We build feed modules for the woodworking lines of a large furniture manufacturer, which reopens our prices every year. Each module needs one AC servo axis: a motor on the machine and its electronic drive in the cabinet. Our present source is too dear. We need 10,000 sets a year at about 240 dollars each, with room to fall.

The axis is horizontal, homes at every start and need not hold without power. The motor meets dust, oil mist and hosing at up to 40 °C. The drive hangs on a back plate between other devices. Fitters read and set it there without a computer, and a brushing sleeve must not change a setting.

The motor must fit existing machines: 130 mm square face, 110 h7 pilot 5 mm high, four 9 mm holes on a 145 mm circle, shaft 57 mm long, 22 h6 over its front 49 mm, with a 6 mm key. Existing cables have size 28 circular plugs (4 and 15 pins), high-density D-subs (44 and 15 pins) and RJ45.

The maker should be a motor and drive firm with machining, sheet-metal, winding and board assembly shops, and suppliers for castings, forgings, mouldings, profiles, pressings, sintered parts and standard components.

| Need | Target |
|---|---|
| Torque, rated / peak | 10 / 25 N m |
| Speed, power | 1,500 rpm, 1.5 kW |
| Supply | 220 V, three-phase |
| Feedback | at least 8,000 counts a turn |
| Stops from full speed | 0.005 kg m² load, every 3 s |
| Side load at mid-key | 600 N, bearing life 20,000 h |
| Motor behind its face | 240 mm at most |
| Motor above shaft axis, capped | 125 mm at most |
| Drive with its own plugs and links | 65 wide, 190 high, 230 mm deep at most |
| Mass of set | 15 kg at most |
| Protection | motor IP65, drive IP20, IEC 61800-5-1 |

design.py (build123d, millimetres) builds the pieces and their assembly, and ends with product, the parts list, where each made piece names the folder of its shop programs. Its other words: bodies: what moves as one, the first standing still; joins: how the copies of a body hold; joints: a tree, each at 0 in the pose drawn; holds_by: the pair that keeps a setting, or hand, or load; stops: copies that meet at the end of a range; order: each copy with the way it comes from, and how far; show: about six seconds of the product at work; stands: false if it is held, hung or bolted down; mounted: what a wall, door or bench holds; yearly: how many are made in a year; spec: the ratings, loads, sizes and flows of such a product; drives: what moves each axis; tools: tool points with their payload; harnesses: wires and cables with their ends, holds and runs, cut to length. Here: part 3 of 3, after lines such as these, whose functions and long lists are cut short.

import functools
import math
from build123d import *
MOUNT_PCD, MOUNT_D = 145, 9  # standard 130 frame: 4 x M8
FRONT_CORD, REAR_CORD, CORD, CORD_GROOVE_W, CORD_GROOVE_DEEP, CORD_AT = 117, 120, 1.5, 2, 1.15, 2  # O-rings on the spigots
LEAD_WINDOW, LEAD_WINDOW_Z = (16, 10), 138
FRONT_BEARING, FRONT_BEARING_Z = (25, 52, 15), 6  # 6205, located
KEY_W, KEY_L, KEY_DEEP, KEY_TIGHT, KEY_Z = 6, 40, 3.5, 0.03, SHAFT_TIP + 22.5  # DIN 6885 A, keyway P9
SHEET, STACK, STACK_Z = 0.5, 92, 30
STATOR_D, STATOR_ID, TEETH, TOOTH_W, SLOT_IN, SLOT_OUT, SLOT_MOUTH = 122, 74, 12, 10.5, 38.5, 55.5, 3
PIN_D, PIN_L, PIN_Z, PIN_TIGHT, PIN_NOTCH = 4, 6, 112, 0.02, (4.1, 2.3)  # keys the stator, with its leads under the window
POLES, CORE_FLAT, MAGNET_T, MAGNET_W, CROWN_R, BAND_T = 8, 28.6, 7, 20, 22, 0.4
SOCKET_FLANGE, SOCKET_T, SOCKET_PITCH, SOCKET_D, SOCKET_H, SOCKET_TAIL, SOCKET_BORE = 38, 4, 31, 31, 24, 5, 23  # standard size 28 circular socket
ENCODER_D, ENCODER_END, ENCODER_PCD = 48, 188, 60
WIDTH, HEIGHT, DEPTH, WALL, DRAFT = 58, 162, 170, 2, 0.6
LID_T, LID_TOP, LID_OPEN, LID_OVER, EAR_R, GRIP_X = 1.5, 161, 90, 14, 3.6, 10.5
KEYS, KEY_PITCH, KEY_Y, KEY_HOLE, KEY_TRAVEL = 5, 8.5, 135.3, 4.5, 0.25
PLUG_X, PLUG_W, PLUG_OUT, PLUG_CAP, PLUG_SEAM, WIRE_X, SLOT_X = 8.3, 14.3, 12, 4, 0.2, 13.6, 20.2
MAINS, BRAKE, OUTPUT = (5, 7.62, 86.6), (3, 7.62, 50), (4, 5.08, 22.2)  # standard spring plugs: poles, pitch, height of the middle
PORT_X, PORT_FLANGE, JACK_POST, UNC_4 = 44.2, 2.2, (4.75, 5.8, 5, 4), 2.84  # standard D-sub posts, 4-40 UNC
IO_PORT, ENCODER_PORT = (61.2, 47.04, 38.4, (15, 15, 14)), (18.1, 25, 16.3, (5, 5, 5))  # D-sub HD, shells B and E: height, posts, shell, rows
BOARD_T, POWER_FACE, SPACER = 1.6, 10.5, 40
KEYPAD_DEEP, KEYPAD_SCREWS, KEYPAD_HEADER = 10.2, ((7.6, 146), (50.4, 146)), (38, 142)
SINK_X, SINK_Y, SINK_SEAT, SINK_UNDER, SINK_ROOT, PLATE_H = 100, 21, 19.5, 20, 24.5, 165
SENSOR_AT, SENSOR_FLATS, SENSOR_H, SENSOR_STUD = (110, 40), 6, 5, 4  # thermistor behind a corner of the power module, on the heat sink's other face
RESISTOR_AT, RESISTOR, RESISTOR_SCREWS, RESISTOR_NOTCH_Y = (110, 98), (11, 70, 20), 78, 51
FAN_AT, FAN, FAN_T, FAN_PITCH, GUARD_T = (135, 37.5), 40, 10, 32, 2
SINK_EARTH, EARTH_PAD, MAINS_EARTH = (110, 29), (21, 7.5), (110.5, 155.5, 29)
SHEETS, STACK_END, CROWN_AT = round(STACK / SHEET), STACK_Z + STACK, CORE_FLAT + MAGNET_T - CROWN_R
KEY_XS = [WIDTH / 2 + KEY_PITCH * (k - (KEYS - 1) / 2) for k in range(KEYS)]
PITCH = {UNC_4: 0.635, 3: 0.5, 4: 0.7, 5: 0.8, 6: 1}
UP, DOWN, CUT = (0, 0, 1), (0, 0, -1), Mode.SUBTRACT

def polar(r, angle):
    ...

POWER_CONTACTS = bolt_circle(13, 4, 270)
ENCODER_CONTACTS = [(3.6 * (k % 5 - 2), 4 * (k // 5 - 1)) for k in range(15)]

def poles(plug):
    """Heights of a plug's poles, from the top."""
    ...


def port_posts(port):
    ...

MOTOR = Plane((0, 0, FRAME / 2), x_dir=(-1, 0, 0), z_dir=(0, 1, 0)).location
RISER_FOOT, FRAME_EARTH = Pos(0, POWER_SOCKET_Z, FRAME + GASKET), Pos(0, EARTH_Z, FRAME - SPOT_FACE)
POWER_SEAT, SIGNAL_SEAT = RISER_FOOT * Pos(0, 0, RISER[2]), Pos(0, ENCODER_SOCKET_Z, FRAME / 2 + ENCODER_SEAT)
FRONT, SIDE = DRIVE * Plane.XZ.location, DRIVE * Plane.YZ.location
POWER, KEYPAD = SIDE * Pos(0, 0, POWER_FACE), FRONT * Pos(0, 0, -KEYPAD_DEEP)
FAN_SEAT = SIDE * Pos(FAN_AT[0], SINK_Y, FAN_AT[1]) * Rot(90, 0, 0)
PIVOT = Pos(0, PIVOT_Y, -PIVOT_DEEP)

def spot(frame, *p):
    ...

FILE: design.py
def way(frame, *v):
    return [round(c, 6) for c in (frame * Pos(*v)).position - frame.position]


def copies(name, count, first=1):
    return [f"{name}-{k}" for k in range(first, first + count)]


def put(names, side, travel=30):
    return {"put": [names] if isinstance(names, str) else names, "from": side, "travel": travel}


def group(name, first, *steps):
    return {"group": name, "steps": [{"put": [first]}, *steps]}


def made(folder, material, finish, **more):
    return {"folder": folder, "material": material, "finish": finish, **more}


def bought(name, material, finish, grams, **more):
    return {"bought": name, "material": material, "finish": finish, "grams": grams, **more}


def thread(d, male, start, end):
    return {"male": male, "d": d, "pitch": PITCH[d], "from": list(start), "to": list(end)}


AHEAD, BEHIND, ABOVE = [0, -1, 0], [0, 1, 0], [0, 0, 1]
RIGHT, LEFT, FORWARD, REARWARD = way(SIDE, *UP), way(SIDE, *DOWN), way(FRONT, *UP), way(FRONT, *DOWN)
STATOR_SHEETS, ROTOR_SHEETS = ([f"{core} end lamination-1", *copies(f"{core} lamination", SHEETS - 1)] for core in ("Stator", "Rotor"))
COILS, LINERS, WEDGES, MAGNETS = copies("Stator coil", TEETH), copies("Slot liner", TEETH), copies("Slot wedge", TEETH), copies("Rotor magnet", POLES)
KEY_NAMES = ["mode key", "up key", "down key", "shift key", "set key"]
JACK_PARTS = ["RJ45 body-1", "RJ45 shield-1", *copies("RJ45 contacts", 2), *copies("RJ45 green lens", 2), *copies("RJ45 yellow lens", 2)]
SOCKET_FIXINGS = ["Socket washer", "Socket spring washer", "Socket screw"]
COOLED = ["Power module-1", *copies("Rectifier", 2), "Chopper transistor-1"]
ENCODER_UNIT = "hollow-shaft incremental encoder 48 mm, bore 9, 2500 lines, A B Z U V W line driver, 5 V 0.15 A, with spring plate and leads"
POWER_UNIT = "flanged circular socket size 28, 4 pins, 500 V 25 A, nickel-plated, with gasket and tethered dust cap"
SIGNAL_UNIT = "flanged circular socket size 28, 15 pins, 5 A, with gasket and tethered dust cap"
FAN_UNIT, JACK_UNIT = "axial fan with brushless motor, 40 x 40 x 10, 12 V 1 W, 11 m3/h", "twin shielded RJ45 jack 8P8C, right-angle, with green and yellow LEDs"
IO_UNIT, FEEDBACK_UNIT = "D-sub HD socket 44-way, right-angle", "D-sub HD socket 15-way, right-angle"
DISPLAY_UNIT, SWITCH_UNIT = "three-digit LED display 0.25 inch, common cathode", "tactile switch 6 x 6 x 7, surface mount, 1.6 N"
CASE, SLATE, PLUG_GREY, BLACK_PAINT = "PC-ABS V0", "#3d424d plastic", "#b4b5b2 plastic", "#1e1e1f paint"
# The motor's screws that have no lock washer, and the fan's, come with a locking patch on the thread, which their names leave out
SCREWS = {"Flange screw": "ISO4762 M5x20", "Shield screw": "ISO4762 M5x16", "Hub screw": "ISO4762 M4x12", "Encoder screw": "ISO7045 M3x6",
          "Cover screw": "ISO4762 M4x55", "Riser screw": "ISO7045 M3x8", "Motor earth screw": "ISO7045 M4x6", "Socket screw": "ISO7045 M3x12",
          "Shell screw": "TAPPING 2.9x13", "Side cover screw": "ISO10642 M3x8", "Module screw": "ISO7045 M3x10", "Rectifier screw": "ISO7045 M3x8",
          "Resistor screw": "ISO7045 M3x6", "Drive earth screw": "ISO7045 M4x6", "Fan screw": "ISO7045 M3x20", "Power board screw": "ISO7045 M3x8",
          "Control board screw": "ISO7045 M3x6", "Display board screw": "TAPPING 2.2x6.5", "Mains earth screw": "ISO7045 M4x8", "Chopper screw": "ISO7045 M3x8"}

# Both cores are stacked sheet by sheet in their dies' blanking stations, and come to the line as rigid packs
MOTOR_ORDER = [
    {"put": ["Housing-1"]},
    group("stator", STATOR_SHEETS[0], *[put(sheet, BEHIND, 2) for sheet in STATOR_SHEETS[1:]], put(LINERS, BEHIND, 100),
          put("End insulator-1", AHEAD, 5), put("End insulator-2", BEHIND, 5), {"put": COILS, "in_place": "wound"}, put(WEDGES, BEHIND, 120),
          put("Connection ring-1", BEHIND, 5)),
    put("@stator", BEHIND, 135), put("Stator pin-1", ABOVE),
    group("rotor", "Shaft-1", put("Balance ring-1", AHEAD, 190),
          group("core", ROTOR_SHEETS[0], *[put(sheet, BEHIND, 2) for sheet in ROTOR_SHEETS[1:]]), put("@core", AHEAD, 185),
          put(MAGNETS, AHEAD, 185), put("Balance ring-2", AHEAD, 90), {"put": ["Magnet band-1"], "in_place": "wound"},
          put(["Rear bearing inner-1", "Rear bearing outer-1"], BEHIND, 45),
          group("flange", "Front flange-1", put(["Front bearing inner-1", "Front bearing outer-1"], BEHIND), put("Bore circlip-1", BEHIND), put("Front O-ring-1", BEHIND)),
          put("@flange", AHEAD, 90), put("Shaft circlip-1", AHEAD, 70), put("Shaft seal-1", AHEAD, 70)),
    put("@rotor", AHEAD, 175), put(copies("Flange screw", 4), AHEAD),
    put("Riser gasket-1", ABOVE), put("Socket riser-1", ABOVE), put([*copies("Riser lock washer", 4), "Motor earth lock washer-1"], ABOVE),
    put([*copies("Riser screw", 4), "Motor earth screw-1"], ABOVE),
    put(["Power socket-1", "Power socket cap-1"], ABOVE), *[put(copies(name, 4), ABOVE) for name in SOCKET_FIXINGS],
    group("shield", "Rear shield-1", put("Rear O-ring-1", AHEAD), put("Wave washer-1", AHEAD)),
    put("@shield", BEHIND, 50), put(copies("Shield screw", 4), BEHIND),
    put(["Encoder-1", "Encoder hub-1"], BEHIND), put("Hub lock washer-1", BEHIND), put("Hub screw-1", BEHIND), put(copies("Encoder screw", 3), BEHIND, 40),
    put("Cover gasket-1", BEHIND, 40), put("Encoder cover-1", BEHIND, 60), put(copies("Cover screw", 4), BEHIND, 65),
    put(["Encoder socket-1", "Encoder socket cap-1"], ABOVE), *[put(copies(name, 4, 5), ABOVE) for name in SOCKET_FIXINGS],
    put(["Shaft key-1", "Motor label-1"], ABOVE)]
# The cooled parts are put loose into the power board, which locates them; they are screwed to the heat sink through it, and soldered last
DRIVE_ORDER = [
    group("drive", "Shell-1", put(copies("Insert", 4), RIGHT, 60),
          group("power stage", "Heat sink-1",
                group("power circuit", "Power board-1", put(["Mains header-1", "Resistor header-1", "Output header-1", "Power lamp-1"], RIGHT), put(COOLED, RIGHT)),
                put("@power circuit", LEFT, 60), put(copies("Power board screw", 3), LEFT),
                put([*copies("Module screw", 2), *copies("Rectifier screw", 2), "Chopper screw-1"], LEFT), put("Thermistor-1", RIGHT, 40),
                put(["Braking resistor-1", "Drive earth lock washer-1"], RIGHT, 40), put([*copies("Resistor screw", 2), "Drive earth screw-1"], RIGHT, 40),
                put("Drive earth lock washer-2", ABOVE), put("Mains earth screw-1", ABOVE),
                put(["Fan frame-1", "Fan rotor-1"], list(DOWN)), put("Fan guard-1", list(DOWN)), put(copies("Fan screw", 2), list(DOWN))),
          put("@power stage", RIGHT, 65), put(copies("Shell screw", 2) + copies("Spacer", 4), RIGHT, 60),
          group("control circuit", "Control board-1", put(["CN3 body-1", "CN3 shell-1"], LEFT), put(["CN4 body-1", "CN4 shell-1"], LEFT),
                put(JACK_PARTS, LEFT), put(copies("Jack post", 4), FORWARD)),
          put("@control circuit", RIGHT), put(copies("Control board screw", 4), RIGHT),
          put("Side cover-1", RIGHT), put(copies("Side cover screw", 2), RIGHT),
          group("front", "Front panel-1",
                group("keypad", "Display board-1", *[put([f"Display-{k}", f"Display segments-{k}"], FORWARD) for k in (1, 2)],
                      *[put([f"Key switch-{k + 1}", f"Key button-{k + 1}"], FORWARD) for k in range(KEYS)]),
                put("@keypad", REARWARD, 35), put(copies("Display board screw", 2), REARWARD), put("Flip cover-1", FORWARD)),
          put("@front", FORWARD, 45), put(["Mains plug-1", "Resistor plug-1", "Output plug-1"], FORWARD),
          put("Release lever-1", FORWARD), put("Drive label-1", LEFT)),
    put("@drive", ABOVE, 200)]

# Supply rails:  220 V ac, 7 A, through the cabinet's 10 A breaker on L1 L2 L3 -> rectifiers, precharge resistor and 16 A relay -> 311 V bus, 3 x 390 uF 450 V, each bled by 2 x 75 kohm 1 W in series
#                220 V ac on L1C L2C -> 1 A fuse, flyback -> 12 V 0.7 A on the safe side
#                12 V -> isolating converter -> 15 V 68 mA on the bus's minus, for gates, relay and lamp -> 5 V for the optocouplers
#                12 V -> control board -> 5 V 1 A and 3.3 V 0.3 A
# Motor:         30 A power module, 6 A rated and 15 A peak -> U V W PE plug -> the user's cable -> power socket -> phase leads
# Encoder:       5 V and six receivers at CN4 -> the user's cable -> encoder socket -> encoder leads
# Resistor:      bus -> link from B1 to B3 -> 1.6 A slow fuse -> resistor leads -> chopper, 7.6 A at 380 V;  fan: 12 V -> fan leads
# Earth:         mains earth screw -> heat sink -> drive earth wire -> PE of the output plug, and the lowest spacer -> socket shells
#                pin 1 of the power socket -> motor earth wire -> bare seat on the housing -> four screws on toothed washers -> riser -> four screws -> power socket's shell
#                housing -> four screws each, on bare seats -> front flange and rear shield
# Heat:          module, rectifiers and chopper lie on the heat sink with thermal paste; the fan blows up through its fins
# Sensors:       two Hall sensors for the phases, a 9 W shunt that trips at 27 A, the bus divider, and the heat sink's thermistor, which trips at 90 C
# Command:       pulse and direction at CN3, from a line driver or, on pins of their own, from 24 V
# Stopping:      servo-on and limit inputs and the 50 mA alarm output at CN3; the cabinet's contactor cuts L1 L2 L3
ENCODER_CORES = [("SCREEN", "clear"), ("+5V", "red"), ("GND", "black"),
                 *zip((f"E{c}_{side}" for trio in ("ABZ", "UVW") for side in "PN" for c in trio),
                      "blue green yellow blue-black green-black yellow-black brown grey white brown-black grey-black white-black".split())]


def end(frame, on, by, at, out, **more):
    return {"on": on, "by": by, "at": spot(frame, *at), "out": way(frame, *out), **more}


def solder_cups(seat, on, contacts, first=1):
    middle = [sum(p[k] for p in contacts) / len(contacts) for k in (0, 1)]
    return end(seat, on, "solder", (*middle, -SOCKET_TAIL), DOWN, pins={str(k): spot(seat, *p, -SOCKET_TAIL) for k, p in enumerate(contacts, first)})


def on_board(board, ref, **more):
    return {"board": board, "ref": ref, **more}


def harness(name, after, a, b, length, frame, course, run=None, **more):
    via = ["a", length, *[spot(frame, *p) if isinstance(p, tuple) else p for p in course], "b"]
    return {"name": name, "after": after, "ends": {"a": a, "b": b}, "runs": [{"via": via, **(run or {})}], **more}


def silicone(on, at, along, **more):
    """A dab that keeps a motor's leads off the rotor."""
    return {"dab": {"by": "glue", "on": on, "at": spot(MOTOR, *at), "along": way(MOTOR, *along), **more}}


HARNESSES = [
    harness("Phase leads", "Motor earth screw-1", on_board("Connection ring-1", "J1", by="solder", out=BEHIND), solder_cups(POWER_SEAT, "Power socket-1", POWER_CONTACTS[1:], 2),
            38, MOTOR, [(-10, 37, LEAD_WINDOW_Z + 3), (-21, 36, LEAD_WINDOW_Z), "dab", 73, (-13, 52, LEAD_WINDOW_Z), (0, 62, LEAD_WINDOW_Z)],
            holds=silicone("Connection ring-1", (-25, 44, LEAD_WINDOW_Z - 3), (0, 1, 0)),
            wires=[[net, f"a.{k}", f"b.{k + 1}", f"AWG18 PTFE {colour}", 6] for k, (net, colour) in enumerate(zip("UVW", ("red", "yellow", "blue")), 1)]),
    harness("Motor earth", "Motor earth screw-1", end(FRAME_EARTH, "Motor earth screw-1", "ring M4", (0, 0, 0), (*polar(1, 110), 0), row=ABOVE),
            solder_cups(POWER_SEAT, "Power socket-1", POWER_CONTACTS[:1]), 48, RISER_FOOT, [(-6, 12.5, 5), (-10, 8, 10), (-12, -1, 9), (-7, -7, 7)],
            wires=[["PE", "a.1", "b.1", "AWG18 PTFE green-yellow"]]),
    harness("Encoder leads", "Encoder cover-1", end(MOTOR, "Encoder-1", "lead", (0, -17, ENCODER_END), UP, pitch=0.9), solder_cups(SIGNAL_SEAT, "Encoder socket-1", ENCODER_CONTACTS),
            44, MOTOR, [(10, -13, ENCODER_END + 11), "dab", 76, (12, 24, ENCODER_END + 9), (-2, 14, ENCODER_END + 16), (-10, 22, ENCODER_END + 10), (0, 32, ENCODER_END)],
            holds=silicone("Encoder-1", (17, 8, ENCODER_END + 2.6), (0, 1, 0), after="Encoder screw-1"),
            wires=[[net, f"a.{k}", f"b.{k}", f"AWG28 {colour}", 0.15] for k, (net, colour) in enumerate(ENCODER_CORES, 1)]),
    harness("Drive earth", "Drive earth screw-1", on_board("Power board-1", "J5", by="solder", out=RIGHT), end(SIDE, "Drive earth screw-1", "ring M4", (*SINK_EARTH, SINK_ROOT), (-0.5, -0.87, 0), row=RIGHT),
            110, SIDE, [(24, 15, 27), (45, 19, 28), (92, 14, 27)], wires=[["PE", "a.1", "b.1", "1.5 mm2 green-yellow"]]),
    harness("Resistor leads", "Resistor screw-1", on_board("Power board-1", "J4"),
            end(SIDE, "Braking resistor-1", "lead", (RESISTOR_AT[0], RESISTOR_AT[1] - RESISTOR[1] / 2, SINK_ROOT + 12), (0, -1, 0), row=RIGHT, pitch=4),
            115, SIDE, [(36, 55, 38), (60, 68, 38), (88, 67, 37), (SINK_X, RESISTOR_NOTCH_Y + 2, 36)], {"cover": "white sleeve"},
            wires=[[net, f"a.{k}", f"b.{k}", "AWG20 silicone 600 V white", 0.9] for k, net in enumerate(("B3_FUSED", "B2"), 1)]),
    harness("Thermistor leads", "Resistor screw-1", on_board("Power board-1", "J8"),
            end(SIDE, "Thermistor-1", "lead", (*SENSOR_AT, SINK_ROOT + SENSOR_H), UP, row=ABOVE, pitch=1.2),
            100, SIDE, [(63, 43, 29), (72, 34, 35), (88, 37, 41), (SINK_X, RESISTOR_NOTCH_Y - 3, 44), (109, 44, 41)], {"cover": "black sleeve"},
            wires=[[net, f"a.{k}", f"b.{k}", "AWG26 PTFE black", 0.001] for k, net in enumerate(("TEMP", "GND"), 1)]),
    harness("Fan leads", "Fan screw-1", on_board("Power board-1", "J6"), end(FAN_SEAT, "Fan frame-1", "lead", (-FAN / 2, 0, 2), (-1, 0, 0), row=RIGHT, pitch=1.2),
            100, SIDE, [(89, 76, 29), (94, 60, 25), (94, 36, 31), (101, 17, 37)], {"cover": "black sleeve"},
            wires=[["+12V", "a.1", "b.1", "AWG26 red", 0.08], ["GND", "a.2", "b.2", "AWG26 black", 0.08]]),
    harness("Power link", "Control board screw-1", on_board("Power board-1", "J7", exit=FORWARD), on_board("Control board-1", "J5", exit=LEFT),
            32, SIDE, [], cables=[{"kind": "ribbon 16-way", "from": "a", "to": "b", "amps": 0.25}]),
    harness("Display link", "Control board screw-1", on_board("Control board-1", "J6", exit=FORWARD), on_board("Display board-1", "J1", exit=LEFT),
            74, SIDE, [(42, KEYPAD_HEADER[1], 32), (36, KEYPAD_HEADER[1], 15), (24, KEYPAD_HEADER[1], 15)], cables=[{"kind": "ribbon 10-way", "from": "a", "to": "b", "amps": 0.08}]),
    harness("Resistor link", "Resistor plug-1", *[end(FRONT, "Resistor plug-1", "spring", (WIRE_X, y, PLUG_OUT - 2), UP) for y in poles(BRAKE)[:2]],
            50, FRONT, [(WIRE_X - x, BRAKE[2] + y, z) for x, y, z in ((0.5, 7.5, 23), (2, 4, 32), (3, -2.5, 34), (3, -7.5, 29), (1.5, -4.5, 22), (0, -0.5, 17))], {"dressed": True},
            wires=[["BUS_P>B3", "a.1", "b.1", "AWG16 black", 0.9]]),
]

product = {
    "name": "AC servo motor, 130 mm flange, 1.5 kW, with its drive",
    "yearly": 10000,
    "pieces": {
        "Housing": made("housing", "aluminium 6063-T6", "black anodised aluminium"),  # its threads are cut after anodising, and so are bare
        "Front flange": made("front_flange", "aluminium A380", "aluminium", inside=BLACK_PAINT),  # black all over, dish and rim too, but for the turned faces and the seats of the M5 screws
        "Rear shield": made("rear_shield", "aluminium A380", BLACK_PAINT),
        "Encoder cover": made("encoder_cover", "aluminium A380", BLACK_PAINT),
        "Socket riser": made("socket_riser", "aluminium A380", BLACK_PAINT),
        "Cover gasket": made("cover_gasket", "rubber NBR", "black rubber"),
        "Riser gasket": made("riser_gasket", "rubber NBR", "black rubber"),
        "Stator lamination": made("stator_lamination", "electrical steel M400-50A", "steel"),
        "Stator end lamination": made("stator_end_lamination", "electrical steel M400-50A", "steel"),
        "Rotor end lamination": made("rotor_end_lamination", "electrical steel M400-50A", "steel"),
        "Rotor lamination": made("rotor_lamination", "electrical steel M400-50A", "steel"),
        "Slot liner": made("slot_liner", "PET", "#efe9d6 plastic"),
        "Slot wedge": made("slot_wedge", "PET", "#efe9d6 plastic"),
        "End insulator": made("end_insulator", "PBT-GF30 V0", "#d8c98a plastic"),
        "Connection ring": made("connection_ring", "FR4", "green plastic"),
        "Shaft": made("shaft", "steel C45", "bright steel"),
        "Balance ring": made("balance_ring", "aluminium 6061-T6", "aluminium"),
        "Motor label": made("motor_label", "PET", "#dcdde0 plastic"),
        "Heat sink": made("heat_sink", "aluminium A380", "aluminium"),
        "Shell": made("shell", CASE, "#66676c plastic"),
        "Side cover": made("side_cover", CASE, "#66676c plastic"),
        "Front panel": made("front_panel", CASE, SLATE),
        "Flip cover": made("flip_cover", "PC", "#30343c clear", flexible=True),  # only its ears and tongue spring
        "Fan guard": made("fan_guard", CASE, "black plastic"),
        "Drive label": made("drive_label", "PET", "#dcdde0 plastic"),
        "Power board": made("power_board", "FR4", "green plastic"),
        "Control board": made("control_board", "FR4", "green plastic"),
        "Display board": made("display_board", "FR4", "green plastic"),
        "Stator coil": bought("enamelled copper winding wire, 1.12 mm, grade 2, 36 turns", "copper", "copper", 76),  # the wire is bought and wound on the tooth; one solid
        "Rotor magnet": bought(f"NdFeB N38SH bread-loaf magnet {MAGNET_W} x {MAGNET_T} x {STACK}, crown R{CROWN_R}", "NdFeB", "nickel", 86),
        "Magnet band": bought("resin-impregnated glass-fibre banding tape 0.4 mm", "glass fibre", "#c9c08a plastic", 15),
        "Front bearing inner": {"bought": "BEARING 6205"},
        "Front bearing outer": {"bought": "BEARING 6205"},
        "Rear bearing inner": {"bought": "BEARING 6204"},
        "Rear bearing outer": {"bought": "BEARING 6204"},
        "Bore circlip": bought("bore circlip DIN 472 52 x 2, groove 55 x 2.15", "spring steel", "blackened steel", 8.8, flexible=True),
        "Shaft circlip": bought("shaft circlip DIN 471 25 x 1.2, groove 23.9 x 1.3", "spring steel", "blackened steel", 1.8, flexible=True),
        "Wave washer": bought("wave spring washer for bearing 6204, 46.6 x 39.2 x 0.6, 90 N", "spring steel", "bright steel", 2.3, flexible=True),
        "Shaft seal": bought("rotary shaft seal 25 x 40 x 7, type AS, nbr", "rubber", "black rubber", 12),
        "Front O-ring": {"bought": f"ORING {FRONT_CORD}x{CORD}"},
        "Rear O-ring": {"bought": f"ORING {REAR_CORD}x{CORD}"},
        "Stator pin": {"bought": f"ISO2338 {PIN_D}x{PIN_L}"},
        "Shaft key": bought("parallel key DIN6885 A 6 x 6 x 40, steel C45", "steel C45", "bright steel", 11),
        "Encoder": bought(ENCODER_UNIT, "aluminium", "dark grey plastic", 85),
        "Encoder hub": bought(ENCODER_UNIT, "stainless steel", "bright steel", 25),
        "Power socket": bought(POWER_UNIT, "zinc", "nickel", 55),  # paint would insulate it from the screws that earth it
        "Power socket cap": bought(POWER_UNIT, "rubber", "black rubber", 7),
        "Encoder socket": bought(SIGNAL_UNIT, "zinc", BLACK_PAINT, 55),
        "Encoder socket cap": bought(SIGNAL_UNIT, "rubber", "black rubber", 7),
        "Power module": bought("IGBT power module STGIPS30C60-H, 600 V 30 A", "epoxy", "black plastic", 14),
        "Rectifier": bought("bridge rectifier GBU2510, 1000 V 25 A", "epoxy", "black plastic", 4),
        "Chopper transistor": bought("IGBT STGF15H60DF, 600 V 15 A, insulated TO-220F", "epoxy", "black plastic", 2),
        "Thermistor": bought("screw-in NTC thermistor 10 kohm, M3 x 4 stud, insulated, with sleeved leads", "brass", "nickel", 1.5,
                             threads=[thread(3, True, (0, 0, 0), (0, 0, -SENSOR_STUD))]),
        "Braking resistor": bought("aluminium-housed wirewound braking resistor 50 ohm 40 W, with leads", "aluminium", "aluminium", 40),
        "Fan frame": bought(FAN_UNIT, "PBT", "black plastic", 10),
        "Fan rotor": bought(FAN_UNIT, "PBT", "dark grey plastic", 7),
        "Mains header": bought("pluggable header 7.62 mm, 5 poles, right-angle, 630 V 16 A", "PA6", PLUG_GREY, 4),
        "Resistor header": bought("pluggable header 7.62 mm, 3 poles, right-angle, 630 V 16 A", "PA6", PLUG_GREY, 2.5),
        "Output header": bought("pluggable header 5.08 mm, 4 poles, right-angle, 320 V 16 A", "PA6", PLUG_GREY, 2.5),
        "Mains plug": bought("spring-clamp terminal plug 7.62 mm, 5 poles, 630 V 16 A", "PA6", PLUG_GREY, 12, inside="black plastic"),
        "Resistor plug": bought("spring-clamp terminal plug 7.62 mm, 3 poles, 630 V 16 A", "PA6", PLUG_GREY, 7, inside="black plastic"),
        "Output plug": bought("spring-clamp terminal plug 5.08 mm, 4 poles, 320 V 16 A", "PA6", PLUG_GREY, 8, inside="black plastic"),
        "Release lever": bought("operating tool for spring-clamp plugs", "PA6", "#e4e8cf plastic", 0.3),
        "Power lamp": bought("red LED, 3 mm, legs formed at a right angle", "epoxy", "#8a6a62 plastic", 0.2),
        "CN3 shell": bought(IO_UNIT, "steel", "nickel", 5),
        "CN3 body": bought(IO_UNIT, "PBT", "black plastic", 14, threads=[thread(UNC_4, False, (*p, -3), (*p, -9)) for p in port_posts(IO_PORT)]),
        "CN4 shell": bought(FEEDBACK_UNIT, "steel", "nickel", 3),
        "CN4 body": bought(FEEDBACK_UNIT, "PBT", "black plastic", 7, threads=[thread(UNC_4, False, (*p, -3), (*p, -9)) for p in port_posts(ENCODER_PORT)]),
        "Jack post": bought("D-sub jack post 4-40 UNC, 5.8 + 5", "brass", "nickel", 0.9, threads=[thread(UNC_4, True, (0, 0, 0), (0, 0, -5))]),
        "RJ45 shield": bought(JACK_UNIT, "brass", "nickel", 3),
        "RJ45 body": bought(JACK_UNIT, "PBT", "black plastic", 6),
        "RJ45 contacts": bought(JACK_UNIT, "phosphor bronze", "brass", 0.2),
        "RJ45 green lens": bought(JACK_UNIT, "PC", "#5fae4a plastic", 0.02),
        "RJ45 yellow lens": bought(JACK_UNIT, "PC", "#c2b93e plastic", 0.02),
        "Display": bought(DISPLAY_UNIT, "PBT", "black plastic", 0.5),
        "Display segments": bought(DISPLAY_UNIT, "epoxy", "#c9c9c4 plastic", 0.7),
        "Key switch": bought(SWITCH_UNIT, "PA6", "black plastic", 0.25),
        "Key button": bought(SWITCH_UNIT, "POM", "#2c2c2e plastic", 0.06),
        "Socket washer": {"bought": "ISO7089 M3", "finish": "zinc steel"},
        "Socket spring washer": bought("split lock washer DIN 7980 3", "spring steel", "zinc steel", 0.1),
        "Riser lock washer": bought("toothed lock washer DIN 6797 A 3.2", "spring steel", "zinc steel", 0.05),
        "Motor earth lock washer": bought("toothed lock washer DIN 6797 A 4.3", "spring steel", "zinc steel", 0.1),
        "Drive earth lock washer": bought("toothed lock washer DIN 6797 A 4.3", "spring steel", "zinc steel", 0.1),
        "Hub lock washer": bought("toothed lock washer DIN 6797 A 4.3", "spring steel", "zinc steel", 0.1),
        "Insert": {"bought": "INSERT M3x4"},
        "Spacer": bought("male-female hexagon standoff M3 x 40 + 6, 5.5 across flats, brass", "brass", "brass", 8.9,
                         threads=[thread(3, True, (0, 0, -0.75), (0, 0, -6)), thread(3, False, (0, 0, SPACER), (0, 0, SPACER - 6))]),
        **{name: {"bought": size, "finish": "zinc steel"} for name, size in SCREWS.items()},
    },
    "bodies": {
        "frame": [],
        "rotor": ["Shaft-1", "Shaft key-1", *ROTOR_SHEETS, *MAGNETS, "Magnet band-1", *copies("Balance ring", 2), "Front bearing inner-1",
                  "Rear bearing inner-1", "Shaft circlip-1", "Encoder hub-1", "Hub lock washer-1", "Hub screw-1"],
        "flip cover": ["Flip cover-1"],
        "fan": ["Fan rotor-1"],
        **{name: [f"Key button-{k}"] for k, name in enumerate(KEY_NAMES, 1)},
    },
    "joins": [
        *[[sheet, before, "press"] for pack in (STATOR_SHEETS, ROTOR_SHEETS) for before, sheet in zip(pack, pack[1:])],  # pegs in pits
        *[[sheet, "Housing-1", "press"] for sheet in STATOR_SHEETS],  # the housing is shrunk on at 170 C
        ["Stator pin-1", "Housing-1", "press"],
        *[[part, "Shaft-1", "press"] for part in (*ROTOR_SHEETS, *copies("Balance ring", 2), "Front bearing inner-1", "Rear bearing inner-1", "Shaft key-1")],
        *[[coil, "End insulator-1", "tie"] for coil in COILS],  # wound round the tooth and both insulators
        *[[coil, "Connection ring-1", "solder"] for coil in COILS],
        *[[liner, coil, "glue"] for liner, coil in zip(LINERS, COILS)],  # impregnating varnish bonds the whole stator
        *[[wedge, liner, "glue"] for wedge, liner in zip(WEDGES, LINERS)],
        ["End insulator-1", STATOR_SHEETS[0], "glue"], ["End insulator-2", STATOR_SHEETS[-1], "glue"],
        *[[magnet, part, "glue"] for magnet in MAGNETS for part in (ROTOR_SHEETS[SHEETS // 2], "Magnet band-1")],  # bonded along the whole core
        ["Shaft seal-1", "Front flange-1", "press"],  # its rubber rim is 0.2 oversize, and drawn as fitted
        *[[part, "Power board-1", "solder"] for part in ("Mains header-1", "Resistor header-1", "Output header-1", "Power lamp-1", *COOLED)],
        *[[part, "Control board-1", "solder"] for part in ("CN3 body-1", "CN4 body-1", "RJ45 body-1")],
        *[[part, "Display board-1", "solder"] for part in copies("Display", 2) + copies("Key switch", KEYS)],
        *[[f"{name} plug-1", f"{name} header-1", "press"] for name in ("Mains", "Resistor", "Output")],  # held by the contacts' friction and pulled by hand
        ["Release lever-1", "Resistor plug-1", "press"],  # parked in a tool slot by hand
        *[[insert, "Shell-1", "press"] for insert in copies("Insert", 4)],  # knurled and set hot
        ["Front panel-1", "Shell-1", "snap"], ["Front panel-1", "Side cover-1", "snap"],
        ["Motor label-1", "Housing-1", "glue"], ["Drive label-1", "Shell-1", "glue"],
    ],
    "joints": [
        {"name": "shaft", "type": "hinge", "on": "frame", "moves": "rotor", "at": spot(MOTOR, 0, 0, FRONT_BEARING_Z), "axis": AHEAD},
        {"name": "flip cover", "type": "hinge", "on": "frame", "moves": "flip cover", "at": spot(FRONT * PIVOT, WIDTH / 2, 0, 0), "axis": RIGHT,
         "range": [-LID_OVER, LID_OPEN], "holds_by": ["Flip cover-1", "Front panel-1"]},
        {"name": "fan", "type": "hinge", "on": "frame", "moves": "fan", "at": spot(FAN_SEAT, 0, 0, FAN_T / 2), "axis": ABOVE},
        *[{"name": name, "type": "slide", "on": "frame", "moves": name, "at": spot(KEYPAD, x, KEY_Y, 3), "axis": REARWARD, "range": [0, KEY_TRAVEL]}
          for name, x in zip(KEY_NAMES, KEY_XS)],
    ],
    "stops": [{"joint": "flip cover", "at": at, "between": ["Flip cover-1", "Front panel-1"]} for at in (-LID_OVER, LID_OPEN)],
    "drives": [{"joint": "shaft", "by": ["Stator coil-1", "Rotor magnet-1"], "rated": 10, "peak": 25, "speed": 9000, "brake": False},
               {"joint": "fan", "by": ["Fan frame-1", "Fan rotor-1"], "rated": 0.0005, "peak": 0.001, "speed": 36000}],
    "tools": [{"on": "Shaft-1", "at": spot(MOTOR, 0, 0, KEY_Z), "payload_kg": 5}],  # a motor has no rated payload: an estimate for a pulley or coupling
    "stands": False,
    "mounted": ["Front flange-1", "Heat sink-1"],  # the motor is bolted to its machine by four M8; the drive hangs on the cabinet's back plate
    "harnesses": HARNESSES,
    "order": MOTOR_ORDER + DRIVE_ORDER,
    "show": [{"move": {"mode key": KEY_TRAVEL}, "seconds": 0.2}, {"move": {"mode key": 0, "set key": KEY_TRAVEL}, "seconds": 0.2},
             {"move": {"set key": 0, "flip cover": LID_OPEN}, "seconds": 1}, {"move": {"shaft": 90, "fan": 360}, "seconds": 0.6},
             {"move": {"shaft": -90, "fan": 720}, "seconds": 0.8}, {"move": {"shaft": 1080, "fan": 2880}, "seconds": 2.4},
             {"move": {"flip cover": 0}, "seconds": 1}],
    "spec": {"grams": 12800, "volts": 220, "watts": 1500, "mates": [["Front flange-1", f"PCD {MOUNT_PCD}"], ["Shaft-1", "M6"]],
             "loads": [{"joint": "shaft", "newton_metres": 25}, {"on": "Shaft-1", "newtons": 600, "way": [0, 0, -1], "at": spot(MOTOR, 0, 0, KEY_Z)}]},
}
